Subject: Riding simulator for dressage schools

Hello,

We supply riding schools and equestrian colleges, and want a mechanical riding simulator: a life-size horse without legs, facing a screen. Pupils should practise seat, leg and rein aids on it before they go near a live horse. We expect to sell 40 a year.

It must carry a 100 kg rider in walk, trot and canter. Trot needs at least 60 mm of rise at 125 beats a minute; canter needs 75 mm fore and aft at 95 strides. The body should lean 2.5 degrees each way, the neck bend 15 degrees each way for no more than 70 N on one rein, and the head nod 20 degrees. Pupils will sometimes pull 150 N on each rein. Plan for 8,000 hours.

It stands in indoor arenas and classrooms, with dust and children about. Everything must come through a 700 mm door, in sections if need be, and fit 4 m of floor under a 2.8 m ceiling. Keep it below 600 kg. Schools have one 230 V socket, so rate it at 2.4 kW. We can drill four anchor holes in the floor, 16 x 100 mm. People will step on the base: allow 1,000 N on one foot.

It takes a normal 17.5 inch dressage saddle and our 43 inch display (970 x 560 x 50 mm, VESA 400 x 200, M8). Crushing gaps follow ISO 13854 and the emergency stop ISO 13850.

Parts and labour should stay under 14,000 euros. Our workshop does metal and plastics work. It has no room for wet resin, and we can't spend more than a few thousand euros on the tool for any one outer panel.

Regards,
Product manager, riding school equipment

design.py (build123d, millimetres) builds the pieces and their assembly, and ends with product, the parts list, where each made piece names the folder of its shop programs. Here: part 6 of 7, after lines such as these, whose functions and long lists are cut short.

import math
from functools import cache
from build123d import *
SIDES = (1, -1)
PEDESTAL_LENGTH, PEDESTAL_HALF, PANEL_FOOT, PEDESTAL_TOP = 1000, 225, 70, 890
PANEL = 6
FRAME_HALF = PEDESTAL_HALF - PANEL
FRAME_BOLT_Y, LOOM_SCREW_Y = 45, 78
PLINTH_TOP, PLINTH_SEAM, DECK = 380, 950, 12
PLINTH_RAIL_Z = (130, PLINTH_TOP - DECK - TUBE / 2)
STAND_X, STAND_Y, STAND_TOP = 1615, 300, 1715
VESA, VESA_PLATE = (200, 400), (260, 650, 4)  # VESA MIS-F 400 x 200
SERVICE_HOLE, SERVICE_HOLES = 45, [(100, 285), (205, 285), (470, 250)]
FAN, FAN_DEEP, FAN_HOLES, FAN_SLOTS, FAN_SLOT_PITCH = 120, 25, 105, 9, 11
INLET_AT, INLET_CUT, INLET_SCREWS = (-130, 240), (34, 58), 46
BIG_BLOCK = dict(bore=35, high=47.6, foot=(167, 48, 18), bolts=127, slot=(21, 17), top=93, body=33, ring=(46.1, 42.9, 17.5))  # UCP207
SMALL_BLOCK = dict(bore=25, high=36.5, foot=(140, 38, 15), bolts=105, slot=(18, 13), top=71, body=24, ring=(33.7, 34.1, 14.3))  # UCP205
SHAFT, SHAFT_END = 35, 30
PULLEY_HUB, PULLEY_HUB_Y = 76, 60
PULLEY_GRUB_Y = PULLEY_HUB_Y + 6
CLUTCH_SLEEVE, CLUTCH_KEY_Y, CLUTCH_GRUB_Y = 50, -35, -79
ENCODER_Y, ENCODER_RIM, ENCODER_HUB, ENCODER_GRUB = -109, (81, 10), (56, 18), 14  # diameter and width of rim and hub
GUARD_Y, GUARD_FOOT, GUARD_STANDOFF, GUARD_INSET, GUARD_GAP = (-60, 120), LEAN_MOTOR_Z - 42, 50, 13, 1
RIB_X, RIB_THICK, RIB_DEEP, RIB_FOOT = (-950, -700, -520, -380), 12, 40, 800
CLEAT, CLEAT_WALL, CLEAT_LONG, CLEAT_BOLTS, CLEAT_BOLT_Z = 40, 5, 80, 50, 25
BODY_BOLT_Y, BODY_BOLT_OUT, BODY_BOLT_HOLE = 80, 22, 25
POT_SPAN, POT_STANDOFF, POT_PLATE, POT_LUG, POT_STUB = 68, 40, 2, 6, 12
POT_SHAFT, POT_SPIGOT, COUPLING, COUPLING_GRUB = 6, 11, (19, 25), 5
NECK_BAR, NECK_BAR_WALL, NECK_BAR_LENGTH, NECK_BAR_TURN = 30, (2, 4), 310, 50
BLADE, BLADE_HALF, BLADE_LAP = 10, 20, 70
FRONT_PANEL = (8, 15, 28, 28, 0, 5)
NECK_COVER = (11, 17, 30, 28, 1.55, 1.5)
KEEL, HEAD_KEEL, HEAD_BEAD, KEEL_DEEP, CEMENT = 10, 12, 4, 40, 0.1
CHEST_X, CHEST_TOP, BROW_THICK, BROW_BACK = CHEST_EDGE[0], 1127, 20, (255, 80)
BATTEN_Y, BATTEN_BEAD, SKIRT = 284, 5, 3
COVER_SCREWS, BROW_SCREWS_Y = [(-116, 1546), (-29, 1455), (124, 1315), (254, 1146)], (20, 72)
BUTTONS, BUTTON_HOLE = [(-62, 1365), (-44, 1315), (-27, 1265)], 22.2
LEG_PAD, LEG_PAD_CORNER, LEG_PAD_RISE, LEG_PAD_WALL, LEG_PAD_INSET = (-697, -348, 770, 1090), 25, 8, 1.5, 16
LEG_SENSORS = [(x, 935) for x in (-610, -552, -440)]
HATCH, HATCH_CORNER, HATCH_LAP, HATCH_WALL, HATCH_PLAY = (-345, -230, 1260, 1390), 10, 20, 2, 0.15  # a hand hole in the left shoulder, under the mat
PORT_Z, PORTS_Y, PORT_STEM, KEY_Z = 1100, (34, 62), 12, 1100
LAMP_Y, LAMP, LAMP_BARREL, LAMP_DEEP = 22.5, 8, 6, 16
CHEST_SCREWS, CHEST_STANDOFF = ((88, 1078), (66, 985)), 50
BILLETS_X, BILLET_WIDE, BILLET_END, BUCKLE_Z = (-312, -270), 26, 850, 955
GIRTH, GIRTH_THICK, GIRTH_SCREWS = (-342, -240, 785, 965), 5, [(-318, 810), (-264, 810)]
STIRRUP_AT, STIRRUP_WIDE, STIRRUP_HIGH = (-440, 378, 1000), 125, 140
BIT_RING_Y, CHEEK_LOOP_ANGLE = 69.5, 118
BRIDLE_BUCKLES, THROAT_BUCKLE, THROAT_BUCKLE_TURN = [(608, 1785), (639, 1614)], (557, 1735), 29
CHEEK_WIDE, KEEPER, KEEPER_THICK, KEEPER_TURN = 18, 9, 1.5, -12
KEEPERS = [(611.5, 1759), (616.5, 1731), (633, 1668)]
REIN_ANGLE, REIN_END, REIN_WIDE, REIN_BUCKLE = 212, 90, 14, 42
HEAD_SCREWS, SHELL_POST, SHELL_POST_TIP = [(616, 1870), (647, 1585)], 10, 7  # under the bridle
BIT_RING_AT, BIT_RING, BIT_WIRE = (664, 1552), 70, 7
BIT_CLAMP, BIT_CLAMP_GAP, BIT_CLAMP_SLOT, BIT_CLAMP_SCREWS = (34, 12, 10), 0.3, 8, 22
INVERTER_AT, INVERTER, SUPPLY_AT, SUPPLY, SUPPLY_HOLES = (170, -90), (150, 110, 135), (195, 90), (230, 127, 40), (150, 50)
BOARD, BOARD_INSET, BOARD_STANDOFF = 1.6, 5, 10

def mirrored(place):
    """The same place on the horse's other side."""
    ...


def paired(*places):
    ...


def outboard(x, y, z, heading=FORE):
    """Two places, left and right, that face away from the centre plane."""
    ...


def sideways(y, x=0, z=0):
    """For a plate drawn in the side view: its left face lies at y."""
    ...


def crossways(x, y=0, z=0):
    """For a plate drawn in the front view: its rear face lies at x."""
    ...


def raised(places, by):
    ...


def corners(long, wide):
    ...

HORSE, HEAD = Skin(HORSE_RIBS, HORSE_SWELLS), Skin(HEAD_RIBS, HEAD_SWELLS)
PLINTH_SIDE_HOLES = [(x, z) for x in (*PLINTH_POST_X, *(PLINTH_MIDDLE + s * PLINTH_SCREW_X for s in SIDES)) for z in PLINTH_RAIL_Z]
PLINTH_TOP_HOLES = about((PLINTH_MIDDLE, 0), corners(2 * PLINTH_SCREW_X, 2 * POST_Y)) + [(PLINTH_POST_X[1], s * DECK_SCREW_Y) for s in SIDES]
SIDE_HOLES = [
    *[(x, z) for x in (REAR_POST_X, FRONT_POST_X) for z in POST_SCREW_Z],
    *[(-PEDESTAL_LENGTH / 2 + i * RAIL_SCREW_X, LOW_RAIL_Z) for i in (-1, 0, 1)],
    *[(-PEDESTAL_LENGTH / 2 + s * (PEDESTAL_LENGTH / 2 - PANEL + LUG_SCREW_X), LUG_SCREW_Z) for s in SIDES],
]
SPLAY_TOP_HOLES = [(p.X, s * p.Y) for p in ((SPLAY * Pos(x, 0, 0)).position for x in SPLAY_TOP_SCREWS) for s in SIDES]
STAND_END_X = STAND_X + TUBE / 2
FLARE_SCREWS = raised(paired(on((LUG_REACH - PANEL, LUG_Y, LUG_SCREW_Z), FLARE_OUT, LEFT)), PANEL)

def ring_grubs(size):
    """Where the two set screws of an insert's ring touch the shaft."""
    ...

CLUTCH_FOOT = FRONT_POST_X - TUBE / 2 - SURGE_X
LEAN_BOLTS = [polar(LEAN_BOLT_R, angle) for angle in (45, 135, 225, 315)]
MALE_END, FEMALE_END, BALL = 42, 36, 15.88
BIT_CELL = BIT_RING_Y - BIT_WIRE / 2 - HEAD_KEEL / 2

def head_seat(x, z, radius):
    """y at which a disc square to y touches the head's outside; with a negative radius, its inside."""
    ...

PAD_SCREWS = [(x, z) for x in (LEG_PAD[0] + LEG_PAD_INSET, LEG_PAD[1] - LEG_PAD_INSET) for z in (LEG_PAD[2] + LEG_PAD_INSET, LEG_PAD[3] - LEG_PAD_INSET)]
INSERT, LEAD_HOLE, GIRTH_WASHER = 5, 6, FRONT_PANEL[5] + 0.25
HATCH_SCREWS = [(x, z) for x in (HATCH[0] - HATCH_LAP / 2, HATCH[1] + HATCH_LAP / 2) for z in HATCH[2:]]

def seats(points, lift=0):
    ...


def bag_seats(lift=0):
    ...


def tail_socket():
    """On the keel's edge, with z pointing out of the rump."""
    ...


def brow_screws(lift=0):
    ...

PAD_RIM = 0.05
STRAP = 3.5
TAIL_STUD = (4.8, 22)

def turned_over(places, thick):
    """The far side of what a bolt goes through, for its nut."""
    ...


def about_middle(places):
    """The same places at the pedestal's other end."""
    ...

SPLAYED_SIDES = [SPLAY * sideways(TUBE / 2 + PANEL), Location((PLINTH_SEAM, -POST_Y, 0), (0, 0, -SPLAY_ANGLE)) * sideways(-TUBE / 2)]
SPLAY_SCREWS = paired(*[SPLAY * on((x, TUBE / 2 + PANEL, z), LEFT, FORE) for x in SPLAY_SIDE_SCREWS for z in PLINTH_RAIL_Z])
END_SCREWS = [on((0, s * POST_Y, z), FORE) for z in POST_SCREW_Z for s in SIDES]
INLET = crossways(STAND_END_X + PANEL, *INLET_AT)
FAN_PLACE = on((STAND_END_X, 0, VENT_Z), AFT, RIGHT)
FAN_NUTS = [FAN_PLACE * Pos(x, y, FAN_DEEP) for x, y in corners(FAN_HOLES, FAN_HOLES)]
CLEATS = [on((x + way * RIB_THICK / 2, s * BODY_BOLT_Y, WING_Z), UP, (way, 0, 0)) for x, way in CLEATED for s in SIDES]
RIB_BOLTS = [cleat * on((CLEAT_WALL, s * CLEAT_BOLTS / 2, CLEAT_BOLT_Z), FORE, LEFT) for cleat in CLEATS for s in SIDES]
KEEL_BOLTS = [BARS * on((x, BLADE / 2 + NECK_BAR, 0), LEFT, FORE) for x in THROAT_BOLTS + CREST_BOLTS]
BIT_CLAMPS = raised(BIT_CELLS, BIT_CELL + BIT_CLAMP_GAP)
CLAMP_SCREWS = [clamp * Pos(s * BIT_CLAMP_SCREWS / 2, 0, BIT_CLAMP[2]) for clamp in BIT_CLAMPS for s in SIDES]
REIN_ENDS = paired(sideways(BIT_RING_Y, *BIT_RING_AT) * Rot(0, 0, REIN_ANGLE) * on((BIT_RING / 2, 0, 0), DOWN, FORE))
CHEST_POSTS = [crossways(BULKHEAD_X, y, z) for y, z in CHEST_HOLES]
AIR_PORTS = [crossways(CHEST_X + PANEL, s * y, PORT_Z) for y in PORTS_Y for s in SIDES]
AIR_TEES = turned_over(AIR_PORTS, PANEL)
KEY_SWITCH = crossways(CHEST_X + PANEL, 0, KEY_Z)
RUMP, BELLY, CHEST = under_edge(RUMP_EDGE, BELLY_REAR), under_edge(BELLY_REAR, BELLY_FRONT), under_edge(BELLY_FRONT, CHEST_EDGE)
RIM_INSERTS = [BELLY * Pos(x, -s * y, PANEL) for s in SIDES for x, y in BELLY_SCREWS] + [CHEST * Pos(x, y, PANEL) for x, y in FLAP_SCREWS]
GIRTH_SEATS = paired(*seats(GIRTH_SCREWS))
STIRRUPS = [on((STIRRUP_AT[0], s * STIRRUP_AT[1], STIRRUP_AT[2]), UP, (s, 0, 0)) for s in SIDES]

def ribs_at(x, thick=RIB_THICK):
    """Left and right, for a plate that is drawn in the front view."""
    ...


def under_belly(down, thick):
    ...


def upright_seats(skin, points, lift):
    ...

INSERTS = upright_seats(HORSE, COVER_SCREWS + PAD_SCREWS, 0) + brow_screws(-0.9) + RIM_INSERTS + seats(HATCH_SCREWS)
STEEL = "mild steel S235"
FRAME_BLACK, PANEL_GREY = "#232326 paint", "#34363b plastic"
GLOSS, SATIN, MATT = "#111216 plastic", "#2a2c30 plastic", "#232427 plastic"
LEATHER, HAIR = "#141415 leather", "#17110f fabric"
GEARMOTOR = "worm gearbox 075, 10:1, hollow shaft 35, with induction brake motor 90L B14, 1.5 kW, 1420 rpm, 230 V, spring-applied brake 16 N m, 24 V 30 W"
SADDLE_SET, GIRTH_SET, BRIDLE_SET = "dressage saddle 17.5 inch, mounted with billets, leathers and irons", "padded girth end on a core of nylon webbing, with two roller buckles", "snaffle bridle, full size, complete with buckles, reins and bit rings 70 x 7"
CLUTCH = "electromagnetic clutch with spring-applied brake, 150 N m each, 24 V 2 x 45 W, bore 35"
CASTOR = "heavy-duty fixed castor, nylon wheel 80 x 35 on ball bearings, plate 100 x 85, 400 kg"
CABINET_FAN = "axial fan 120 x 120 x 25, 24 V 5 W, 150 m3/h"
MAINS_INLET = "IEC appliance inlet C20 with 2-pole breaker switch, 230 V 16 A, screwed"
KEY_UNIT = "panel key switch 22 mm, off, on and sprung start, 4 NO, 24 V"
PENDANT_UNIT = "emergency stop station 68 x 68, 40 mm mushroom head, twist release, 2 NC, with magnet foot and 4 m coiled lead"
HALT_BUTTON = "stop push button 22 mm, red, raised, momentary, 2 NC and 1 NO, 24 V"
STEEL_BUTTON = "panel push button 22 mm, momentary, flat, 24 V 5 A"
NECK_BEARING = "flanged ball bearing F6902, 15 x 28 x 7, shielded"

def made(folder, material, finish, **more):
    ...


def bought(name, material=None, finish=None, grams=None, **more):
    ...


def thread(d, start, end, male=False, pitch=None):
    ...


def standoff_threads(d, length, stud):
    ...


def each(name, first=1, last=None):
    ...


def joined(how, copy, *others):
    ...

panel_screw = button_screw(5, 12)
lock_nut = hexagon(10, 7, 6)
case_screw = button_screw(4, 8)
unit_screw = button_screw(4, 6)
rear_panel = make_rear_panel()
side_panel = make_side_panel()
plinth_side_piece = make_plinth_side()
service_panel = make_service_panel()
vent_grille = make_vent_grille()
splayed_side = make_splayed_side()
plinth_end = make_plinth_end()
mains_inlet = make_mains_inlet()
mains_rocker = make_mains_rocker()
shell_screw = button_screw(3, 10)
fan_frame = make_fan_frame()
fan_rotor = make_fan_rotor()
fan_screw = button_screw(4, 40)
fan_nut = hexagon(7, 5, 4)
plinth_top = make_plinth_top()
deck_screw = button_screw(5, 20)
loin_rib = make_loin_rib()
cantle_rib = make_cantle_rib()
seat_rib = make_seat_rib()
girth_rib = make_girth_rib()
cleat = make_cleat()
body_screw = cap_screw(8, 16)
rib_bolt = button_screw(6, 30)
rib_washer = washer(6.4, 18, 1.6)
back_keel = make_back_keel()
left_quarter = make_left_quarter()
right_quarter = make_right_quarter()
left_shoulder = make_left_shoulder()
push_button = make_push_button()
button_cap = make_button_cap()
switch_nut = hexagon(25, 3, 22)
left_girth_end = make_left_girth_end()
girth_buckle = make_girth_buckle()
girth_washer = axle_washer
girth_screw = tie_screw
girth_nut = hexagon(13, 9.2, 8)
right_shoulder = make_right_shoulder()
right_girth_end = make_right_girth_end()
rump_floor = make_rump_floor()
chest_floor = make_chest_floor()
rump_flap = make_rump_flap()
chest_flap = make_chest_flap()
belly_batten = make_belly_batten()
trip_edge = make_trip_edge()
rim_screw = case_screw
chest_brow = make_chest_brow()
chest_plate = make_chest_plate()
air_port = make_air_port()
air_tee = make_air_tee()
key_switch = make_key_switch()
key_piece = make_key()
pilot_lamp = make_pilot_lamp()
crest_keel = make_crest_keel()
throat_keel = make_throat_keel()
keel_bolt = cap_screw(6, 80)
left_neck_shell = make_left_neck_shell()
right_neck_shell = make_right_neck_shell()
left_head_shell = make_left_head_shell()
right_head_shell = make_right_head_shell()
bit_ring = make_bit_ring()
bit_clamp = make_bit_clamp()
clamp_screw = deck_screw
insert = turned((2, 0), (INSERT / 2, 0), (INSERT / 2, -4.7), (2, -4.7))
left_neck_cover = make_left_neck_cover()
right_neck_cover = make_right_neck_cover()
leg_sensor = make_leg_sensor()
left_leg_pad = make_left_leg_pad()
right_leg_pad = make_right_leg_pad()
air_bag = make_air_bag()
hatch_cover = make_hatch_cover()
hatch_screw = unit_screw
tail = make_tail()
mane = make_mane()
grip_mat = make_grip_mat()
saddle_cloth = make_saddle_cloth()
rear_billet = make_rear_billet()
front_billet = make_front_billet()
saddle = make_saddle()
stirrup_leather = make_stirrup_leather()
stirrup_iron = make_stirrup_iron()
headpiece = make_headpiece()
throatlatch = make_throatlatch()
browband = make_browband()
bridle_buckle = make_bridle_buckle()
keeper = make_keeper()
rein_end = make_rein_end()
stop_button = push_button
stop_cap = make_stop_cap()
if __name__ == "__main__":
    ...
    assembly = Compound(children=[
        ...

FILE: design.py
        *[place * rear_panel for place in about_middle([Pos(0, 0, 0)])],  # Rear panel
        *[place * panel_screw for place in about_middle(END_SCREWS + FLARE_SCREWS)],  # Panel screw
        *[place * side_panel for place in [sideways(PEDESTAL_HALF), sideways(-FRAME_HALF)]],  # Side panel
        sideways(-FRAME_HALF) * plinth_side_piece,  # Plinth side-1
        sideways(PEDESTAL_HALF) * service_panel,  # Service panel-1
        *[sideways(FRAME_HALF, x, z) * vent_grille for x, z in SERVICE_HOLES],  # Vent grille
        *[place * panel_screw for x, z in SIDE_HOLES + PLINTH_SIDE_HOLES for place in outboard(x, PEDESTAL_HALF, z)],  # Panel screw
        *[place * splayed_side for place in SPLAYED_SIDES],  # Splayed side
        *[place * panel_screw for place in SPLAY_SCREWS],  # Panel screw
        crossways(STAND_END_X) * plinth_end,  # Plinth end-1
        INLET * mains_inlet,  # Mains inlet-1
        INLET * Pos(0, 14, 0) * mains_rocker,  # Mains rocker-1
        *[INLET * Pos(s * INLET_SCREWS / 2, 0, 3) * shell_screw for s in SIDES],  # Shell screw
        FAN_PLACE * fan_frame,  # Fan frame-1
        FAN_PLACE * fan_rotor,  # Fan rotor-1
        *[place * fan_screw for place in turned_over(FAN_NUTS, FAN_DEEP + PANEL)],  # Fan screw
        *[place * fan_nut for place in FAN_NUTS],  # Fan nut
        *[crossways(STAND_END_X + PANEL, s * STAND_Y, z) * panel_screw for z in PLINTH_RAIL_Z for s in SIDES],  # Panel screw
        Pos(0, 0, PLINTH_TOP - DECK) * plinth_top,  # Plinth top-1
        *[Pos(x, y, PLINTH_TOP) * deck_screw for x, y in PLINTH_TOP_HOLES + SPLAY_TOP_HOLES],  # Deck screw
        # Body
        *[place * loin_rib for place in ribs_at(RIB_X[0])],  # Loin rib
        *[place * cantle_rib for place in ribs_at(RIB_X[1])],  # Cantle rib
        *[place * seat_rib for s in SIDES for place in ribs_at(RIB_X[2] - s * RIB_THICK / 2)],  # Seat rib
        *[place * girth_rib for place in ribs_at(RIB_X[3])],  # Girth rib
        *[place * cleat for place in CLEATS],  # Cleat
        *[place * Pos(BODY_BOLT_OUT, 0, CLEAT_WALL) * body_screw for place in CLEATS],  # Body screw
        *[place * rib_bolt for place in RIB_BOLTS],  # Rib bolt
        *[place * rib_washer for place in turned_over(RIB_BOLTS, CLEAT_WALL + RIB_THICK)],  # Rib washer
        *[place * lock_nut for place in turned_over(RIB_BOLTS, CLEAT_WALL + RIB_THICK + 1.6)],  # Lock nut
        sideways(KEEL / 2) * back_keel,  # Back keel-1
        Pos(0, 0, 0) * left_quarter,  # Left quarter-1
        Pos(0, 0, 0) * right_quarter,  # Right quarter-1
        Pos(0, 0, 0) * left_shoulder,  # Left shoulder-1
        *[place * stop_button for place in seats(BUTTONS[:1], 0.27)],  # Stop button
        *[place * stop_cap for place in seats(BUTTONS[:1], 0.27)],  # Stop cap
        *[place * push_button for place in seats(BUTTONS[1:], 0.27)],  # Push button
        *[place * button_cap for place in seats(BUTTONS[1:], 0.27)],  # Button cap
        *[place * switch_nut for place in turned_over(seats(BUTTONS), FRONT_PANEL[5] + 0.25)],  # Switch nut
        Pos(0, 0, 0) * left_girth_end,  # Left girth end-1
        *[place * girth_buckle for place in seats([(x, BUCKLE_Z) for x in BILLETS_X], GIRTH_THICK + 0.2)],  # Girth buckle
        Pos(0, 0, 0) * right_shoulder,  # Right shoulder-1
        Pos(0, 0, 0) * right_girth_end,  # Right girth end-1
        *[place * girth_buckle for place in [*map(mirrored, seats([(x, BUCKLE_Z) for x in BILLETS_X], GIRTH_THICK + 0.2))]],  # Girth buckle
        *[place * girth_washer for place in raised(GIRTH_SEATS, GIRTH_THICK + 0.05) + turned_over(GIRTH_SEATS, GIRTH_WASHER)],  # Girth washer
        *[place * girth_screw for place in raised(GIRTH_SEATS, GIRTH_THICK + 2.05)],  # Girth screw
        *[place * girth_nut for place in turned_over(GIRTH_SEATS, GIRTH_WASHER + 2)],  # Girth nut
        RUMP * rump_floor,  # Rump floor-1
        RUMP * Pos(0, 0, PANEL) * rump_flap,  # Rump flap-1
        CHEST * chest_floor,  # Chest floor-1
        CHEST * Pos(0, 0, PANEL) * chest_flap,  # Chest flap-1
        *[place * belly_batten for place in under_belly(0, PANEL)],  # Belly batten
        *[place * trip_edge for place in under_belly(PANEL, SKIRT)],  # Trip edge
        *[place * insert for place in INSERTS],  # Insert
        *[place * rim_screw for place in raised(RIM_INSERTS, SKIRT)],  # Rim screw
        Pos(0, 0, 0) * chest_brow,  # Chest brow-1
        crossways(CHEST_X) * chest_plate,  # Chest plate-1
        *[place * air_port for place in AIR_PORTS],  # Air port
        *[place * air_tee for place in AIR_TEES],  # Air tee
        KEY_SWITCH * key_switch,  # Key switch-1
        KEY_SWITCH * key_piece,  # Key-1
        KEY_SWITCH * Pos(LAMP_Y, 0, 0) * pilot_lamp,  # Pilot lamp-1
        *[place * switch_nut for place in turned_over([KEY_SWITCH], PANEL)],  # Switch nut
        *[place * panel_screw for place in raised(CHEST_POSTS, CHEST_STANDOFF + PANEL)],  # Panel screw
        # Neck and head shells
        sideways(KEEL / 2) * crest_keel,  # Crest keel-1
        sideways(KEEL / 2) * throat_keel,  # Throat keel-1
        *[place * keel_bolt for place in KEEL_BOLTS],  # Keel bolt
        *[place * lock_nut for place in turned_over(KEEL_BOLTS, BLADE + 2 * NECK_BAR)],  # Lock nut
        Pos(0, 0, 0) * left_neck_shell,  # Left neck shell-1
        Pos(0, 0, 0) * right_neck_shell,  # Right neck shell-1
        Pos(0, 0, 0) * left_head_shell,  # Left head shell-1
        Pos(0, 0, 0) * right_head_shell,  # Right head shell-1
        *[place * shell_screw for x, z in HEAD_SCREWS for place in outboard(x, head_seat(x, z, SHELL_POST_TIP / 2), z)],  # Shell screw
        *[place * bit_ring for place in outboard(BIT_RING_AT[0], BIT_RING_Y, BIT_RING_AT[1])],  # Bit ring
        *[place * bit_clamp for place in BIT_CLAMPS],  # Bit clamp
        *[place * clamp_screw for place in CLAMP_SCREWS],  # Clamp screw
        Pos(0, 0, 0) * left_neck_cover,  # Left neck cover-1
        Pos(0, 0, 0) * right_neck_cover,  # Right neck cover-1
        *[place * unit_screw for place in upright_seats(HORSE, COVER_SCREWS, NECK_COVER[4])],  # Unit screw
        *[place * case_screw for place in brow_screws(NECK_COVER[4])],  # Case screw
        # Sensors, hair and tack
        *[place * leg_sensor for place in upright_seats(HORSE, LEG_SENSORS, 0)],  # Leg sensor
        Pos(0, 0, 0) * left_leg_pad,  # Left leg pad-1
        Pos(0, 0, 0) * right_leg_pad,  # Right leg pad-1
        *[place * unit_screw for place in upright_seats(HORSE, PAD_SCREWS, PAD_RIM + LEG_PAD_WALL)],  # Unit screw
        *[place * air_bag for place in paired(*bag_seats())],  # Air bag
        Pos(0, 0, 0) * hatch_cover,  # Hatch cover-1
        *[place * hatch_screw for place in seats(HATCH_SCREWS, HATCH_PLAY + HATCH_WALL)],  # Hatch screw
        Pos(0, 0, 0) * tail,  # Tail-1
        Pos(0, 0, 0) * mane,  # Mane-1
        Pos(0, 0, 0) * grip_mat,  # Grip mat-1
        Pos(0, 0, 0) * saddle_cloth,  # Saddle cloth-1
        Pos(0, 0, 0) * rear_billet,  # Rear billet-1
        Pos(0, 0, 0) * front_billet,  # Front billet-1
        Pos(0, 0, 0) * saddle,  # Saddle-1
        *[place * crossways(0, -STIRRUP_AT[1], -STIRRUP_AT[2]) * stirrup_leather for place in STIRRUPS],  # Stirrup leather
        *[place * stirrup_iron for place in STIRRUPS],  # Stirrup iron
        Pos(0, 0, 0) * headpiece,  # Headpiece-1
        Pos(0, 0, 0) * throatlatch,  # Throatlatch-1
        Pos(0, 0, 0) * browband,  # Browband-1
        *[place * bridle_buckle for place in upright_seats(HEAD, BRIDLE_BUCKLES, 0.3 + STRAP) + [HEAD.seat(*THROAT_BUCKLE, 0.3 + STRAP) * Rot(0, 0, THROAT_BUCKLE_TURN)]],  # Bridle buckle
        *[place * keeper for place in paired(*[HEAD.seat(x, z, 0.3 + STRAP) * Rot(0, 0, KEEPER_TURN) for x, z in KEEPERS])],  # Keeper
        *[place * rein_end for place in REIN_ENDS],  # Rein end
        *[place * Location((REIN_BUCKLE, 0, STRAP), (0, 0, 90)) * bridle_buckle for place in REIN_ENDS],  # Bridle buckle
    ])

    PIECES = {
        "Rear post": made("rear_post", STEEL, FRAME_BLACK),
        "Cross member": made("cross_member", STEEL, FRAME_BLACK),
        "Pedestal rail": made("pedestal_rail", STEEL, FRAME_BLACK),
        "Front post": made("front_post", STEEL, FRAME_BLACK),
        "Upright": made("upright", STEEL, FRAME_BLACK),
        "Link axle": made("link_axle", "structural steel S355", FRAME_BLACK),
        "Bearing pad": made("bearing_pad", STEEL, FRAME_BLACK),
        "Surge pad": made("surge_pad", STEEL, FRAME_BLACK),
        "Reducer bed": made("reducer_bed", STEEL, FRAME_BLACK),
        "Castor plate": made("castor_plate", STEEL, FRAME_BLACK),
        "Foot plate": made("foot_plate", STEEL, FRAME_BLACK),
        "Flare lug": made("flare_lug", STEEL, FRAME_BLACK),
        "Sensor bracket": made("sensor_bracket", STEEL, FRAME_BLACK),
        "Top rail": made("top_rail", STEEL, FRAME_BLACK),
        "Panel stay": made("panel_stay", STEEL, FRAME_BLACK),
        "Jack lug": made("jack_lug", STEEL, FRAME_BLACK),
        "Lift shaft": made("lift_shaft", "steel C45", "bright steel"),
        "Crank": made("crank", "steel C45", "zinc steel"),
        "Crank pin": made("crank_pin", "steel C45", "bright steel"),
        "Nut plate": made("nut_plate", STEEL, "zinc steel"),
        "Block washer": made("block_washer", STEEL, "zinc steel"),
        "Surge shaft": made("surge_shaft", "steel C45", "bright steel"),
        "Carrier rail": made("carrier_rail", STEEL, FRAME_BLACK),
        "Carrier cross": made("carrier_cross", STEEL, FRAME_BLACK),
        "Carrier post": made("carrier_post", STEEL, FRAME_BLACK),
        "Knee axle": made("knee_axle", "structural steel S355", FRAME_BLACK),
        "Carrier brace": made("carrier_brace", STEEL, FRAME_BLACK),
        "Lean pad": made("lean_pad", STEEL, FRAME_BLACK),
        "Lean motor plate": made("lean_motor_plate", STEEL, FRAME_BLACK),
        "Lean sensor lug": made("lean_sensor_lug", STEEL, FRAME_BLACK),
        "Connecting rod": made("connecting_rod", "structural steel S355", "zinc steel"),
        "Narrow tie": made("narrow_tie", "free-cutting steel 11SMnPb30", "zinc steel"),
        "Level link": made("level_link", "structural steel S355", "zinc steel"),
        "Front lid": made("front_lid", STEEL, "zinc steel"),
        "Middle lid": made("middle_lid", STEEL, "zinc steel"),
        "Rear lid": made("rear_lid", STEEL, "zinc steel"),
        "Sloping link": made("sloping_link", "structural steel S355", "zinc steel"),
        "Lean crank": made("lean_crank", "steel C45", "zinc steel"),
        "Lean guard": made("lean_guard", STEEL, "zinc steel"),
        "Spine": made("spine", STEEL, FRAME_BLACK),
        "Wing": made("wing", STEEL, FRAME_BLACK),
        "Lean lever": made("lean_lever", STEEL, FRAME_BLACK),
        "Front hanger": made("front_hanger", STEEL, FRAME_BLACK),
        "Neck post": made("neck_post", STEEL, FRAME_BLACK),
        "Neck gusset": made("neck_gusset", STEEL, FRAME_BLACK),
        "Bulkhead": made("bulkhead", STEEL, FRAME_BLACK),
        "Neck lug": made("neck_lug", STEEL, FRAME_BLACK),
        "Spring bar": made("spring_bar", STEEL, FRAME_BLACK),
        "Lean spacer": made("lean_spacer", "free-cutting steel 11SMnPb30", "zinc steel"),
        "Lean shaft": made("lean_shaft", "steel C45", "bright steel"),
        "Sensor plate": made("sensor_plate", STEEL, "zinc steel"),
        "Spring post": made("spring_post", "free-cutting steel 11SMnPb30", "zinc steel"),
        "Yoke web": made("yoke_web", STEEL, FRAME_BLACK),
        "Upper yoke arm": made("upper_yoke_arm", STEEL, FRAME_BLACK),
        "Lower yoke arm": made("lower_yoke_arm", STEEL, FRAME_BLACK),
        "Neck bar": made("neck_bar", STEEL, FRAME_BLACK),
        "Blade": made("blade", "structural steel S355", FRAME_BLACK),
        "Neck shaft": made("neck_shaft", "steel C45", "bright steel"),
        "Neck spring": made("neck_spring", "spring steel", "blackened steel"),
        "Poll pin": made("poll_pin", "steel C45", "bright steel"),
        "Cheek plate": made("cheek_plate", STEEL, "zinc steel"),
        "Head keel": made("head_keel", "ABS", SATIN),
        "Bit clamp": made("bit_clamp", STEEL, "zinc steel"),
        "Cheek post": made("cheek_post", "free-cutting steel 11SMnPb30", "zinc steel"),
        "Muzzle post": made("muzzle_post", "free-cutting steel 11SMnPb30", "zinc steel"),
        "Long spring post": made("long_spring_post", "free-cutting steel 11SMnPb30", "zinc steel"),
        "Poll spring": made("poll_spring", "spring steel", "blackened steel"),
        "Plinth post": made("plinth_post", STEEL, FRAME_BLACK),
        "Plinth rail": made("plinth_rail", STEEL, FRAME_BLACK),
        "Splayed rail": made("splayed_rail", STEEL, FRAME_BLACK),
        "Stand post": made("stand_post", STEEL, FRAME_BLACK),
        "Stand bar": made("stand_bar", STEEL, FRAME_BLACK),
        "Screen mast": made("screen_mast", STEEL, FRAME_BLACK),
        "Screen wedge": made("screen_wedge", STEEL, FRAME_BLACK),
        "Screen plate": made("screen_plate", STEEL, FRAME_BLACK),
        "Tray": made("tray", STEEL, "zinc steel"),
        "Control board": made("control_board", "FR4", "green"),
        "Sensor board": made("sensor_board", "FR4", "green"),
        "Floor pan": made("floor_pan", STEEL, "zinc steel"),
        "Splayed floor": made("splayed_floor", STEEL, "zinc steel"),
        "Resistor hood": made("resistor_hood", STEEL, "zinc steel"),
        "Front panel": made("front_panel", "ABS", PANEL_GREY),
        "Rear panel": made("rear_panel", "ABS", PANEL_GREY),
        "Side panel": made("side_panel", "ABS", PANEL_GREY),
        "Plinth side": made("plinth_side", "ABS", PANEL_GREY),
        "Service panel": made("service_panel", "ABS", PANEL_GREY),
        "Vent grille": made("vent_grille", "ABS", PANEL_GREY),
        "Splayed side": made("splayed_side", "ABS", PANEL_GREY),
        "Plinth end": made("plinth_end", "ABS", PANEL_GREY),
        "Plinth top": made("plinth_top", "plywood", "#34363b paint"),
        "Loin rib": made("loin_rib", "plywood", "plywood"),
        "Cantle rib": made("cantle_rib", "plywood", "plywood"),
        "Seat rib": made("seat_rib", "plywood", "plywood"),
        "Girth rib": made("girth_rib", "plywood", "plywood"),
        "Cleat": made("cleat", STEEL, "zinc steel"),
        "Back keel": made("back_keel", "ABS", GLOSS),
        "Left quarter": made("left_quarter", "ABS", GLOSS),
        "Right quarter": made("right_quarter", "ABS", GLOSS),
        "Left shoulder": made("left_shoulder", "ABS", GLOSS),
        "Right shoulder": made("right_shoulder", "ABS", GLOSS),
        "Rump floor": made("rump_floor", "ABS", GLOSS),
        "Chest floor": made("chest_floor", "ABS", GLOSS),
        "Rump flap": made("rump_flap", "rubber", "black rubber"),
        "Chest flap": made("chest_flap", "rubber", "black rubber"),
        "Belly batten": made("belly_batten", "ABS", GLOSS),
        "Hatch cover": made("hatch_cover", "ABS", GLOSS),
        "Chest brow": made("chest_brow", "ABS", GLOSS),
        "Chest plate": made("chest_plate", "ABS", GLOSS),
        "Crest keel": made("crest_keel", "ABS", SATIN),
        "Throat keel": made("throat_keel", "ABS", SATIN),
        "Left neck shell": made("left_neck_shell", "ABS", SATIN),
        "Right neck shell": made("right_neck_shell", "ABS", SATIN),
        "Left head shell": made("left_head_shell", "ABS", SATIN),
        "Right head shell": made("right_head_shell", "ABS", SATIN),
        "Left neck cover": made("left_neck_cover", "PVC", MATT, flexible=True),
        "Right neck cover": made("right_neck_cover", "PVC", MATT, flexible=True),
        "Left leg pad": made("left_leg_pad", "PVC", MATT, flexible=True),
        "Right leg pad": made("right_leg_pad", "PVC", MATT, flexible=True),
        "Castor bracket": bought(CASTOR, "zinc steel", "zinc steel", 500),
        "Castor wheel": bought(CASTOR, "PA6", "white plastic", 190),
        "Castor screw": bought("ISO7380 M8x12"),
        "Frame earth tag": bought("ring terminal M5 with toothed washer, 2.5 mm2", "copper", "tin", 0.6),
        "Panel screw": bought("ISO7380 M5x12"),
        "Eye tie": bought("nylon screw-eye tie 4.8 x 200, M5, closed round a 12 mm loom", "PA6", "black plastic", 1.5),
        "Shim": bought("peelable steel shim 167 x 48 x 1.4 for pillow block UCP207", "stainless steel 304", "stainless steel", 83),
        "Reducer housing": bought(GEARMOTOR, "aluminium", "#2f5f9a paint", 6200),
        "Worm wheel": bought(GEARMOTOR, "phosphor bronze", "bronze", 2400),
        "Motor housing": bought(GEARMOTOR, "aluminium", "grey paint", 13600),
        "Motor rotor": bought(GEARMOTOR, "steel C45", "bright steel", 5400),
        "Hub key": bought("parallel key DIN 6885 A 10 x 8 x 45", "steel C45", "bright steel", 27),
        "Lift pulley": bought("timing pulley HTD 8M, 50 teeth, 30 mm belt, bore 35, keyway", "steel C45", "blackened steel", 3300, threads=[thread(6, (0, SHAFT / 2, PULLEY_GRUB_Y - PULLEY_HUB_Y), (0, PULLEY_HUB / 2, PULLEY_GRUB_Y - PULLEY_HUB_Y))]),
        "Hub screw": bought("ISO4026 M6x12"),
        "Crank block": bought("pillow block UCP207, shaft 35", "cast iron", "green paint", 1384),
        "Crank block ring": bought("pillow block UCP207, shaft 35", "bearing steel 100Cr6", "bright steel", 216, threads=[thread(6, grub.position, (grub * Pos(0, 0, 4.4)).position) for grub in ring_grubs(BIG_BLOCK)]),
        "Ring screw": bought("ISO4026 M6x6"),
        "Crank key": bought("parallel key DIN 6885 A 8 x 7 x 16", "steel C45", "bright steel", 6),
        "Pinch screw": bought("ISO4762 M10x45"),
        "Foot washer": bought("ISO7089 M10"),
        "Reducer bolt": bought("ISO4017 M10x35"),
        "Block bolt": bought("ISO4017 M12x40"),
        "Clutch field": bought(CLUTCH, "cast iron", "grey paint", 19800, threads=[thread(10, (CLUTCH_FOOT, s * FRAME_BOLT_Y, 0), (CLUTCH_FOOT - 26, s * FRAME_BOLT_Y, 0)) for s in SIDES]),
        "Clutch output": bought(CLUTCH, "steel C45", "bright steel", 950, threads=[thread(6, (0, SHAFT / 2, CLUTCH_GRUB_Y), (0, 32, CLUTCH_GRUB_Y))]),
        "Clutch input": bought(CLUTCH, "steel C45", "bright steel", 850),
        "Surge pulley": bought("timing pulley HTD 8M, 50 teeth, 30 mm belt, bore 50, keyway", "steel C45", "blackened steel", 2950, threads=[thread(6, (0, CLUTCH_SLEEVE / 2, PULLEY_GRUB_Y - PULLEY_HUB_Y), (0, PULLEY_HUB / 2, PULLEY_GRUB_Y - PULLEY_HUB_Y))]),
        "Clutch bolt": bought("ISO4017 M10x70"),
        "Belt": bought("endless timing belt HTD 8M, 30 wide, 1760 long, 220 teeth, carbon cords, working pull 3.5 kN", "TPU", "black rubber", 270, flexible=True),
        "Jack nut": bought("ISO4035 M10"),
        "Jack screw": bought("ISO4017 M10x40"),
        "Proximity nut": bought("ISO4035 M12x1"),
        "Proximity sensor": bought("inductive proximity sensor M12 x 1, 4 mm, 24 V PNP", "brass", "nickel", 30, threads=[thread(12, (0, 0, 0), (0, 0, -45), male=True, pitch=1)]),
        "Encoder ring": bought("magnetic encoder ring 81, bore 35, 128 poles", "mild steel S235", "blackened steel", 420, threads=[thread(4, (SHAFT / 2, 0, ENCODER_GRUB), (ENCODER_HUB[0] / 2, 0, ENCODER_GRUB))]),
        "Encoder screw": bought("ISO4026 M4x10"),
        "Encoder reader": bought("magnetic encoder reader for 2 mm poles, A and B, 1024 steps a turn, 24 V 30 mA", "zinc", "zinc steel", 45),
        "Reader screw": bought("ISO4762 M4x20"),
        "Bearing outer": bought("BEARING 6004"),
        "Bearing inner": bought("BEARING 6004"),
        "Tie screw": bought("ISO7380 M8x25"),
        "Axle washer": bought("large washer ISO7093 M8, 24 x 2", "zinc steel", "zinc steel", 6),
        "Axle screw": bought("ISO7380 M8x16"),
        "Lid screw": bought("ISO7380 M5x10"),
        "Lean block": bought("pillow block UCP205, shaft 25", "cast iron", "green paint", 700),
        "Lean block ring": bought("pillow block UCP205, shaft 25", "bearing steel 100Cr6", "bright steel", 100, threads=[thread(6, grub.position, (grub * Pos(0, 0, 4.4)).position) for grub in ring_grubs(SMALL_BLOCK)]),
        "Foot bolt": bought("ISO4017 M10x30"),
        "Lean motor": bought("worm gear motor 040, 100:1, 24 V 30 W 1.7 A, 15 rpm, 9 N m, holds 40 N m at standstill, keyed shaft 18", "aluminium", "black paint", 3700, threads=[thread(6, (x, y, 0), (x, y, 16)) for x, y in LEAN_BOLTS]),
        "Lean motor shaft": bought("worm gear motor 040, 100:1, 24 V 30 W 1.7 A, 15 rpm, 9 N m, holds 40 N m at standstill, keyed shaft 18", "steel C45", "bright steel", 110),
        "Short screw": bought("ISO7380 M6x20"),
        "Pivot screw": bought("ISO4026 M4x10"),
        "Ball washer": bought("ISO7089 M8"),
        "Male rod end": bought("rod end pair M8, male and female, bore 8, 10 kN", "zinc steel", "zinc steel", 22, threads=[thread(8, (0, 0, -MALE_END), (0, 0, -17), male=True)]),
        "Rod end ball": bought("rod end pair M8, male and female, bore 8, 10 kN", "bearing steel", "chrome", 10),
        "Rod nut": bought("ISO4035 M8"),
        "Female rod end": bought("rod end pair M8, male and female, bore 8, 10 kN", "zinc steel", "zinc steel", 33, threads=[thread(8, (0, 0, -FEMALE_END), (0, 0, -20))]),
        "Guard standoff": bought("male-female hexagon standoff M5 x 50 + 6", "zinc steel", "zinc steel", 20, threads=standoff_threads(5, GUARD_STANDOFF, 6)),
        "Guard screw": bought("ISO7380 M5x10"),
        "Sensor standoff": bought("male-female hexagon standoff M5 x 40 + 8", "brass", "nickel", 18, threads=standoff_threads(5, POT_STANDOFF, 8)),
        "Potentiometer": bought("rotary potentiometer 24 mm, 10k linear, conductive plastic, round shaft 25, M8", "zinc steel", "zinc steel", 20, threads=[thread(8, (0, 0, 1), (0, 0, 8), male=True, pitch=0.75)]),
        "Potentiometer shaft": bought("rotary potentiometer 24 mm, 10k linear, conductive plastic, round shaft 25, M8", "aluminium", "aluminium", 2),
        "Potentiometer nut": bought("panel nut M8 x 0.75", "brass", "nickel", 1.5, threads=[thread(8, (0, 0, 0), (0, 0, 2.5), pitch=0.75)]),
        "Coupling": bought("flexible beam coupling 19 x 25, bores 6 and 6, for set screws M4", "aluminium", "aluminium", 16, threads=[thread(4, (0, POT_SHAFT / 2, z), (0, COUPLING[0] / 2, z)) for z in (COUPLING_GRUB, COUPLING[1] - COUPLING_GRUB)]),
        "Socket screw": bought("ISO4026 M4x5"),
        "Pivot outer": bought(NECK_BEARING, "bearing steel 100Cr6", "bright steel", 13),
        "Pivot inner": bought(NECK_BEARING, "bearing steel 100Cr6", "bright steel", 6),
        "Pivot shim": bought("shim ring 15 x 21 x 1, steel, DIN 988", "steel C45", "bright steel", 1.3),
        "Lean shim": bought("pack of shim rings 25 x 35 x 0.7, steel, DIN 988", "steel C45", "bright steel", 2.6),
        "Poll shim": bought("pack of shim rings 15 x 21 x 0.4, steel, DIN 988", "steel C45", "bright steel", 0.5),
        "Pivot bush": bought("flanged plain bush 15 x 16 x 6, flange 22, plastic", "PA6", "dark grey plastic", 0.3),
        "Buffer": bought("rubber stop buffer 20 x 12 on a steel sleeve, bore 6.2", "rubber", "black rubber", 8),
        "Damper case": bought("rotary disc damper 57 mm, 4.7 N m, both ways", "zinc steel", "zinc steel", 60),
        "Damper rotor": bought("rotary disc damper 57 mm, 4.7 N m, both ways", "PA6-GF30", "black plastic", 15),
        "Damper screw": bought("ISO7380 M5x8"),
        "Through screw": bought("ISO7380 M6x35"),
        "Lock nut": bought("ISO7040 M6"),
        "Cell sleeve": bought("steel spacer sleeve M6 x 12, plain, outside 10", "zinc steel", "zinc steel", 4.4),
        "Bit load cell": bought("flanged double-beam load cell 200 N with 5 V amplifier, two M5 in its end", "aluminium", "aluminium", 90, threads=[thread(5, (s * BIT_CLAMP_SCREWS / 2, 0, BIT_CELL), (s * BIT_CLAMP_SCREWS / 2, 0, BIT_CELL - 12)) for s in SIDES]),
        "Cell bolt": bought("ISO7380 M6x35"),
        "Cell nut": bought("ISO7040 M6"),
        "Post stud": bought("ROD M5x28"),
        "Frame bolt": bought("ISO4017 M10x110"),
        "Frame nut": bought("ISO4032 M10"),
        "Dome nut": bought("DIN1587 M10"),
        "Cable bush": bought("snap-in cable bush for a 24 mm hole", "PA6", "black plastic", 1.2),
        "Tube plug": bought("tube end plug 50 x 50", "HDPE", "black plastic", 12),
        "Screen": bought("43 inch LCD display 230 V 90 W with speakers, VESA 400 x 200", "ABS", "black plastic", 9500, threads=[thread(8, (x, y, 0), (x, y, -16)) for x, y in corners(*VESA[::-1])]),
        "Pendant box": bought(PENDANT_UNIT, "ABS", "yellow plastic", 230),
        "Pendant mushroom": bought(PENDANT_UNIT, "PA6", "red plastic", 14),
        "Power supply": bought("enclosed power supply 24 V 500 W, 21 A, with power-factor correction, 230 x 127 x 40", "aluminium", "aluminium", 1300, threads=[thread(4, (x, y, 0), (x, y, 4)) for x, y in corners(*SUPPLY_HOLES)]),
        "Case washer": bought("ISO7089 M4"),
        "Case screw": bought("ISO7380 M4x8"),
        "Inverter": bought("frequency inverter 1.5 kW, 230 V 9 A single-phase in with power-factor correction, 7.5 A three-phase out, with brake chopper, brake relay and safe torque off", "ABS V0", "dark grey plastic", 1900),
        "Computer": bought("fanless box computer 230 V 60 W", "aluminium", "black paint", 2800),
        "Brake resistor": bought("brake resistor 100 ohm 600 W in an aluminium case, with manual-reset thermal switch, NC", "aluminium", "aluminium", 1200),
        "Unit screw": bought("ISO7380 M4x6"),
        "Hood screw": bought("ISO7380 M4x6"),
        "DIN rail": bought("top-hat rail 35 x 7.5, 300 long", "zinc steel", "zinc steel", 102),
        "Circuit breaker": bought("circuit breaker 230 V C16, 2 poles, for DIN rail", "PA6 V0", "white plastic", 220),
        "Contactor": bought("contactor 18 A at 230 V AC and 32 A at 24 V DC, 3 poles and mirror contact, 24 V coil with varistor, for DIN rail", "PA6 V0", "grey plastic", 480),

        "Safety relay": bought("safety relay 24 V, 2 short-circuit-proof channels, monitored reset, 2 instant and 2 delayed contacts 6 A, for DIN rail", "PA6 V0", "yellow plastic", 190),
        "Terminal row": bought("terminal blocks 2.5 mm2, 12 ways with earth, for DIN rail", "PA6 V0", "grey plastic", 130),
        "Relay fuse": bought("fuse terminal for DIN rail, with fuse 5 x 20, T 0.5 A, 24 V", "PA6 V0", "grey plastic", 20),
        "Coil fuse": bought("fuse terminal for DIN rail, with fuse 5 x 20, T 3.15 A, 24 V", "PA6 V0", "grey plastic", 20),
        "Fan fuse": bought("fuse terminal for DIN rail, with fuse 5 x 20, T 0.5 A, 24 V", "PA6 V0", "grey plastic", 20),
        "Earth tag": bought("ring terminal M4, 1.5 mm2", "copper", "tin", 0.55),
        "Board standoff": bought("male-female hexagon standoff M3 x 10 + 6", "brass", "nickel", 2, threads=standoff_threads(3, BOARD_STANDOFF, 6)),
        "Board screw": bought("ISO7380 M3x6"),
        "Chest standoff": bought("male-female hexagon standoff M5 x 50 + 8", "brass", "nickel", 22, threads=standoff_threads(5, CHEST_STANDOFF, 8)),
        "Cable tie": bought("cable tie 4.8 x 200, nylon, 220 N", "PA6", "black plastic", 1.5, flexible=True),
        "Mains inlet": bought(MAINS_INLET, "PA6 V0", "black plastic", 60),
        "Mains rocker": bought(MAINS_INLET, "PC", "red plastic", 2),
        "Shell screw": bought("ISO7380 M3x10"),
        "Fan frame": bought(CABINET_FAN, "PBT-GF30", "black plastic", 115),
        "Fan rotor": bought(CABINET_FAN, "PBT-GF30", "black plastic", 45),
        "Fan screw": bought("ISO7380 M4x40"),
        "Fan nut": bought("ISO10511 M4"),
        "Deck screw": bought("ISO7380 M5x20"),
        "Body screw": bought("ISO4762 M8x16"),
        "Rib bolt": bought("ISO7380 M6x30"),
        "Rib washer": bought("large washer ISO7093 M6, 18 x 1.6", "zinc steel", "zinc steel", 3),
        "Stop button": bought(HALT_BUTTON, "stainless steel 304", "stainless steel", 32, threads=[thread(22, (0, 0, 0), (0, 0, -16), male=True, pitch=1)]),
        "Stop cap": bought(HALT_BUTTON, "PC", "red plastic", 3),
        "Push button": bought(STEEL_BUTTON, "stainless steel 304", "stainless steel", 29, threads=[thread(22, (0, 0, 0), (0, 0, -16), male=True, pitch=1)]),
        "Button cap": bought(STEEL_BUTTON, "stainless steel 304", "stainless steel", 6),
        "Switch nut": bought("panel nut M22 x 1", "brass", "nickel", 5, threads=[thread(22, (0, 0, 0), (0, 0, 3), pitch=1)]),
        "Left girth end": bought(GIRTH_SET, "leather", LEATHER, 130),
        "Girth buckle": bought(GIRTH_SET, "stainless steel 304", "chrome", 24),
        "Right girth end": bought(GIRTH_SET, "leather", LEATHER, 130),
        "Girth washer": bought("large washer ISO7093 M8, 24 x 2", "zinc steel", "zinc steel", 6),
        "Girth screw": bought("ISO7380 M8x25"),
        "Girth nut": bought("ISO7040 M8"),
        "Trip edge": bought("safety edge 20 x 14 with screw foot, 770 long, 2 NC contact chains, 24 V", "rubber EPDM", "black rubber", 190),
        "Rim screw": bought("ISO7380 M4x8"),
        "Air port": bought("push-in filling port with check valve, long thread M5 x 12, 4 mm tube", "brass", "nickel", 8, threads=[thread(5, (0, 0, 0), (0, 0, -PORT_STEM), male=True)]),
        "Air tee": bought("run tee, female M5 with seal, two barbs for 4 mm tube", "brass", "nickel", 6, threads=[thread(5, (0, 0, 0), (0, 0, 7.5))]),
        "Key switch": bought(KEY_UNIT, "PA6", "chrome", 32, threads=[thread(22, (0, 0, 0), (0, 0, -16), male=True, pitch=1)]),
        "Key": bought(KEY_UNIT, "zinc", "chrome", 24),
        "Pilot lamp": bought("snap-in panel indicator lamp 6 mm, LED, 24 V 15 mA, red", "PC", "red plastic", 1),
        "Keel bolt": bought("ISO4762 M6x80"),
        "Bit ring": bought(BRIDLE_SET, "stainless steel 304", "chrome", 67),
        "Clamp screw": bought("ISO7380 M5x20"),
        "Insert": bought("INSERT M4x4.7"),
        "Leg sensor": bought("force-sensing resistor pad 40 x 60 on foam, 5 V", "foam", "grey plastic", 8),
        "Air bag": bought("polyurethane air bag 130 x 80 for a 4 mm pipe", "TPU", "blue plastic", 18),
        "Hatch screw": bought("ISO7380 M4x6"),
        "Tail": bought("horsehair tail switch on a screw plug", "felt", HAIR, 900, threads=[thread(TAIL_STUD[0], tail_socket().position, (tail_socket() * Pos(0, 0, -TAIL_STUD[1])).position, male=True, pitch=-1.8)]),
        "Mane": bought("horsehair mane on tape", "felt", HAIR, 30),
        "Grip mat": bought("non-slip saddle mat", "foam", "#55565a rubber", 700),
        "Saddle cloth": bought("quilted dressage saddle cloth", "felt", "#1b1c21 fabric", 1100),
        "Rear billet": bought(SADDLE_SET, "leather", LEATHER, 180),
        "Front billet": bought(SADDLE_SET, "leather", LEATHER, 180),
        "Saddle": bought(SADDLE_SET, "leather", LEATHER, 6500),
        "Stirrup leather": bought(SADDLE_SET, "leather", LEATHER, 170),
        "Stirrup iron": bought(SADDLE_SET, "stainless steel 304", "chrome", 620),
        "Headpiece": bought(BRIDLE_SET, "leather", LEATHER, 70),
        "Throatlatch": bought(BRIDLE_SET, "leather", LEATHER, 25),
        "Browband": bought(BRIDLE_SET, "leather", LEATHER, 30),
        "Bridle buckle": bought(BRIDLE_SET, "stainless steel 304", "chrome", 6),
        "Keeper": bought(BRIDLE_SET, "leather", LEATHER, 0.4),
        "Rein end": bought(BRIDLE_SET, "leather", LEATHER, 9),
    }

    BODIES = {
        "frame": [],
        "lift crank": [
            "Worm wheel-1", "Lift shaft-1", *each("Hub key", 1, 2), "Lift pulley-1", "Hub screw-1", *each("Crank block ring", 1, 2),
            *each("Ring screw", 1, 4), *each("Crank key", 1, 2), *each("Crank", 1, 2), *each("Crank pin", 1, 2), *each("Pinch screw", 1, 2),
            "Bearing inner-1", "Bearing inner-3", *each("Axle washer", 1, 2), *each("Axle screw", 1, 2), "Encoder ring-1", "Encoder screw-1",
        ],
        "motor rotor": ["Motor rotor-1"],
        "surge crank": [
            "Hub key-3", "Hub screw-2", *each("Pinch screw", 3, 4), *each("Crank block ring", 3, 4), *each("Ring screw", 5, 8),
            *each("Crank key", 3, 4), *each("Crank", 3, 4), *each("Crank pin", 3, 4), "Surge shaft-1", "Clutch output-1", "Bearing inner-6",
            "Bearing inner-8", *each("Axle washer", 7, 8), *each("Axle screw", 7, 8), "Encoder ring-2", "Encoder screw-2",
        ],
        "surge pulley": ["Hub screw-3", "Clutch input-1", "Surge pulley-1"],
        "carrier": [
            "Link axle-2", *each("Panel screw", 8, 10), "Eye tie-7", *each("Foot washer", 5, 8), *each("Carrier rail", 1, 2),
            *each("Carrier cross", 1, 2), *each("Carrier post", 1, 2), *each("Knee axle", 1, 2), *each("Carrier brace", 1, 2), *each("Lean pad", 1, 2),
            "Lean motor plate-1", "Lean sensor lug-1", "Bearing inner-2", *each("Bearing inner", 4, 5), "Bearing inner-7", "Bearing inner-10",
            "Bearing inner-12", *each("Axle washer", 3, 6), *each("Axle washer", 11, 12), *each("Axle screw", 3, 6), *each("Axle screw", 11, 12),
            *each("Lean block", 1, 2), *each("Foot bolt", 1, 4), "Lean motor-1", *each("Short screw", 1, 4),
            *each("Sensor standoff", 1, 2), "Sensor plate-1", "Potentiometer-1", "Potentiometer nut-1",
            *each("Guard standoff", 1, 4), "Lean guard-1", *each("Guard screw", 1, 4),
        ],
        "connecting rods": [*each("Connecting rod", 1, 2), *each("Bearing outer", 1, 4), "Narrow tie-1", *each("Tie screw", 1, 2)],
        "level links": [*each("Bearing outer", 5, 8), *each("Tie screw", 3, 4), *each("Level link", 1, 2), "Narrow tie-2"],
        "sloping links": [
            "Panel screw-7", "Eye tie-6", *each("Bearing outer", 9, 12), "Narrow tie-3", *each("Tie screw", 5, 6), *each("Sloping link", 1, 2),
        ],
        "horse": [
            *each("Panel screw", 11, 14), *each("Panel screw", 91, 94), *each("Hub screw", 4, 6), *each("Ring screw", 9, 12), "Tie screw-8",
            *each("Lean block ring", 1, 2), *each("Short screw", 5, 8), "Spine-1", *each("Wing", 1, 4), "Lean lever-1", *each("Lean spacer", 1, 2), *each("Lean shim", 1, 2),
            *each("Front hanger", 1, 2), "Neck post-1", *each("Neck gusset", 1, 2), "Bulkhead-1", *each("Neck lug", 1, 2), "Spring bar-1", "Lean shaft-1", "Ball washer-2",
            "Rod end ball-1", *each("Sensor standoff", 3, 4), "Sensor plate-2", "Potentiometer-2", "Potentiometer shaft-1", "Potentiometer nut-2",
            "Coupling-1", *each("Socket screw", 1, 2), *each("Pivot outer", 1, 2), *each("Buffer", 1, 2), *each("Spring post", 1, 2), *each("Neck spring", 1, 2),
            "Damper case-1", *each("Lock nut", 5, 12), *each("Case screw", 5, 8), *each("Unit screw", 16, 31), *each("Board standoff", 6, 9),
            *each("Board screw", 6, 9), "Sensor board-1", *each("Chest standoff", 1, 4), *each("Cable tie", 1, 2), *each("Loin rib", 1, 2),
            *each("Cantle rib", 1, 2), *each("Seat rib", 1, 4), *each("Girth rib", 1, 2), *each("Cleat", 1, 4), *each("Body screw", 1, 4),
            *each("Rib bolt", 1, 8), *each("Rib washer", 1, 8), *each("Girth washer", 1, 8), *each("Girth screw", 1, 4), *each("Girth nut", 1, 4),
            "Back keel-1", "Left quarter-1", "Right quarter-1", "Left shoulder-1", "Stop button-1", "Stop cap-1", *each("Push button", 1, 2),
            *each("Button cap", 1, 2), *each("Switch nut", 1, 4), "Left girth end-1", *each("Girth buckle", 1, 4), "Right shoulder-1",
            "Right girth end-1", "Rump floor-1", "Rump flap-1", "Chest floor-1", "Chest flap-1", *each("Belly batten", 1, 2), *each("Trip edge", 1, 2),
            *each("Rim screw", 1, 9), "Chest brow-1", "Chest plate-1", "Pilot lamp-1", "Hatch cover-1", *each("Hatch screw", 1, 4),
            *each("Air port", 1, 4), *each("Air tee", 1, 4), "Key switch-1", "Key-1", *each("Insert", 1, 33), "Left neck cover-1",
            "Right neck cover-1", *each("Leg sensor", 1, 6), "Left leg pad-1", "Right leg pad-1", *each("Air bag", 1, 4), "Tail-1", "Grip mat-1",
            "Saddle cloth-1", "Rear billet-1", "Front billet-1", "Saddle-1", *each("Stirrup leather", 1, 2), *each("Stirrup iron", 1, 2),
        ],
        "lean crank": ["Tie screw-7", "Lean motor shaft-1", "Lean crank-1", "Pivot screw-1", "Ball washer-1", "Rod end ball-2"],
        "lean rod": ["Male rod end-1", "Rod nut-1", "Female rod end-1"],
        "neck": [
            *each("Short screw", 9, 11), *each("Pivot screw", 2, 4), *each("Potentiometer shaft", 2, 3), *each("Coupling", 2, 3), *each("Socket screw", 3, 6),
            *each("Spring post", 3, 4), "Yoke web-1", "Upper yoke arm-1", "Lower yoke arm-1", *each("Neck bar", 1, 2), "Blade-1", "Neck shaft-1",
            *each("Damper rotor", 1, 2), "Poll pin-1", *each("Lock nut", 13, 16), "Long spring post-1", "Poll spring-1", "Crest keel-1", "Throat keel-1",
            *each("Keel bolt", 1, 4), "Left neck shell-1", "Right neck shell-1", "Mane-1", *each("Pivot inner", 1, 2), *each("Pivot shim", 1, 2), *each("Poll shim", 1, 2),
        ],
        "head": [
            *each("Panel screw", 15, 16), *each("Sensor standoff", 5, 6), "Sensor plate-3", "Potentiometer-3", "Potentiometer nut-3",
            *each("Pivot bush", 1, 2), *each("Buffer", 3, 4), "Spring post-5", *each("Cheek plate", 1, 2), "Head keel-1", "Damper case-2", *each("Damper screw", 1, 2),
            *each("Through screw", 1, 5), *each("Lock nut", 1, 4), *each("Bit load cell", 1, 2), *each("Post stud", 1, 2),
            *each("Cell sleeve", 1, 2), *each("Cell bolt", 1, 2), *each("Cell nut", 1, 2), *each("Bit clamp", 1, 2), *each("Clamp screw", 1, 4),
            *each("Cheek post", 1, 2), *each("Muzzle post", 1, 2), *each("Shell screw", 3, 6), "Left head shell-1", "Right head shell-1",
            *each("Bit ring", 1, 2), "Headpiece-1", "Throatlatch-1", "Browband-1", *each("Bridle buckle", 1, 7), *each("Keeper", 1, 6), *each("Rein end", 1, 2),
        ],
    }

    # The frames are MIG-welded in jigs; ABS is solvent-cemented, and ribs, the rump flap, sensors and hair are bonded with polyurethane.
    # Crank pins and bearings go in with retaining compound, and every screw in metal that has no lock nut with thread locker.
    # Bolts through tube are tightened to 35 N m in M10 and to 3 N m in M6, which its walls bear.
    JOINS = [
        *joined("weld", "Cross member-1", "Rear post-1", "Rear post-2"),
        *joined("weld", "Cross member-2", "Rear post-1", "Rear post-2"),
        *joined("weld", "Cross member-3", "Rear post-1", "Rear post-2"),
        *joined("weld", "Pedestal rail-1", "Rear post-1", "Cross member-1"),
        *joined("weld", "Pedestal rail-2", "Rear post-2", "Cross member-1"),
        *joined("weld", "Pedestal rail-3", "Cross member-2"),
        *joined("weld", "Pedestal rail-4", "Cross member-2"),
        *joined("weld", "Front post-1", "Pedestal rail-1"),
        *joined("weld", "Front post-2", "Pedestal rail-2"),
        *joined("weld", "Cross member-4", "Pedestal rail-1", "Pedestal rail-2", "Front post-1", "Front post-2"),
        *joined("weld", "Cross member-5", "Pedestal rail-3", "Pedestal rail-4", "Front post-1", "Front post-2"),
        *joined("weld", "Cross member-6", "Front post-1", "Front post-2"),
        *joined("weld", "Upright-1", "Pedestal rail-3", "Cross member-6"),
        *joined("weld", "Upright-2", "Pedestal rail-4", "Cross member-6"),
        *joined("weld", "Link axle-1", "Upright-1", "Upright-2"),
        *joined("weld", "Bearing pad-1", "Pedestal rail-3"),
        *joined("weld", "Bearing pad-2", "Pedestal rail-4"),
        *joined("weld", "Surge pad-1", "Upright-1"),
        *joined("weld", "Surge pad-2", "Upright-2"),
        *joined("weld", "Reducer bed-1", "Pedestal rail-3", "Pedestal rail-4"),
        *joined("weld", "Castor plate-1", "Rear post-1"),
        *joined("weld", "Castor plate-2", "Rear post-2"),
        *joined("weld", "Foot plate-1", "Front post-1"),
        *joined("weld", "Foot plate-2", "Front post-2"),
        *joined("weld", "Flare lug-1", "Front post-1"),
        *joined("weld", "Flare lug-2", "Front post-2"),
        *joined("weld", "Flare lug-3", "Rear post-2"),
        *joined("weld", "Flare lug-4", "Rear post-1"),
        *joined("weld", "Sensor bracket-1", "Pedestal rail-3"),
        *joined("weld", "Sensor bracket-2", "Upright-1"),
        *joined("weld", "Top rail-1", "Front post-1", "Rear post-1"),
        *joined("weld", "Top rail-2", "Front post-2", "Rear post-2"),
        *joined("weld", "Pedestal rail-3", "Panel stay-1", "Panel stay-3", "Jack lug-1"),
        *joined("weld", "Pedestal rail-4", "Panel stay-2", "Panel stay-4", "Jack lug-2"),
        *joined("weld", "Carrier cross-1", "Carrier rail-1", "Carrier rail-2"),
        *joined("weld", "Carrier cross-2", "Carrier rail-1", "Carrier rail-2"),
        *joined("weld", "Link axle-2", "Carrier rail-1", "Carrier rail-2"),
        *joined("weld", "Carrier post-1", "Carrier rail-1"),
        *joined("weld", "Carrier post-2", "Carrier rail-2"),
        *joined("weld", "Knee axle-1", "Carrier post-1", "Carrier post-2"),
        *joined("weld", "Knee axle-2", "Carrier post-1", "Carrier post-2"),
        *joined("weld", "Carrier brace-1", "Carrier rail-1", "Carrier post-1"),
        *joined("weld", "Carrier brace-2", "Carrier rail-2", "Carrier post-2"),
        *joined("weld", "Lean pad-1", "Carrier cross-1"),
        *joined("weld", "Lean pad-2", "Carrier cross-2"),
        *joined("weld", "Lean motor plate-1", "Carrier cross-1"),
        *joined("weld", "Lean sensor lug-1", "Carrier cross-2"),
        *joined("weld", "Wing-1", "Spine-1"),
        *joined("weld", "Wing-2", "Spine-1"),
        *joined("weld", "Wing-3", "Spine-1"),
        *joined("weld", "Wing-4", "Spine-1"),
        *joined("weld", "Lean lever-1", "Spine-1"),
        *joined("weld", "Spine-1", "Front hanger-1", "Front hanger-2"),
        *joined("weld", "Neck post-1", "Spine-1"),
        *joined("weld", "Neck gusset-1", "Neck post-1", "Bulkhead-1"),
        *joined("weld", "Neck gusset-2", "Neck post-1", "Bulkhead-1"),
        *joined("weld", "Neck lug-1", "Neck post-1"),
        *joined("weld", "Neck lug-2", "Neck post-1"),
        *joined("weld", "Spring bar-1", "Neck post-1"),
        *joined("weld", "Upper yoke arm-1", "Yoke web-1"),
        *joined("weld", "Lower yoke arm-1", "Yoke web-1"),
        *joined("weld", "Neck bar-1", "Yoke web-1"),
        *joined("weld", "Neck bar-2", "Yoke web-1"),
        *joined("weld", "Blade-1", "Neck bar-1", "Neck bar-2"),
        *joined("weld", "Cross member-7", "Plinth post-1", "Plinth post-2"),
        *joined("weld", "Cross member-8", "Plinth post-1", "Plinth post-2"),
        *joined("weld", "Cross member-9", "Plinth post-3", "Plinth post-4"),
        *joined("weld", "Cross member-10", "Plinth post-3", "Plinth post-4"),
        *joined("weld", "Plinth rail-1", "Plinth post-1", "Plinth post-3", "Cross member-9"),
        *joined("weld", "Plinth rail-2", "Plinth post-2", "Plinth post-4", "Cross member-9"),
        *joined("weld", "Plinth rail-3", "Plinth post-1", "Plinth post-3", "Cross member-10"),
        *joined("weld", "Plinth rail-4", "Plinth post-2", "Plinth post-4", "Cross member-10"),
        *joined("weld", "Splayed rail-1", "Plinth post-3", "Cross member-9"),
        *joined("weld", "Splayed rail-2", "Plinth post-4", "Cross member-9"),
        *joined("weld", "Splayed rail-3", "Plinth post-3", "Cross member-10"),
        *joined("weld", "Splayed rail-4", "Plinth post-4", "Cross member-10"),
        *joined("weld", "Stand post-1", "Splayed rail-1", "Splayed rail-3"),
        *joined("weld", "Stand post-2", "Splayed rail-2", "Splayed rail-4"),
        *joined("weld", "Stand bar-1", "Splayed rail-1", "Splayed rail-2", "Stand post-1", "Stand post-2"),
        *joined("weld", "Stand bar-2", "Splayed rail-3", "Splayed rail-4", "Stand post-1", "Stand post-2"),
        *joined("weld", "Stand bar-3", "Stand post-1", "Stand post-2"),
        *joined("weld", "Foot plate-3", "Stand post-1"),
        *joined("weld", "Foot plate-4", "Stand post-2"),
        *joined("weld", "Stand bar-4", "Screen mast-1", "Screen mast-2"),
        *joined("weld", "Screen wedge-1", "Screen mast-1"),
        *joined("weld", "Screen wedge-2", "Screen mast-2"),
        *joined("weld", "Screen plate-1", "Screen wedge-1", "Screen wedge-2"),
        *joined("press", "Crank pin-1", "Crank-1"),
        *joined("press", "Crank pin-2", "Crank-2"),
        *joined("press", "Crank pin-3", "Crank-3"),
        *joined("press", "Crank pin-4", "Crank-4"),
        *joined("clamp", "Lift shaft-1", "Crank-1", "Crank-2"),
        *joined("clamp", "Surge shaft-1", "Crank-3", "Crank-4"),
        *joined("press", "Connecting rod-1", "Bearing outer-1", "Bearing outer-2"),
        *joined("press", "Connecting rod-2", "Bearing outer-3", "Bearing outer-4"),
        *joined("press", "Level link-1", "Bearing outer-5", "Bearing outer-6"),
        *joined("press", "Level link-2", "Bearing outer-7", "Bearing outer-8"),
        *joined("press", "Sloping link-1", "Bearing outer-9", "Bearing outer-10"),
        *joined("press", "Sloping link-2", "Bearing outer-11", "Bearing outer-12"),
        *joined("press", "Pivot outer-1", "Neck lug-1"),
        *joined("press", "Pivot outer-2", "Neck lug-2"),
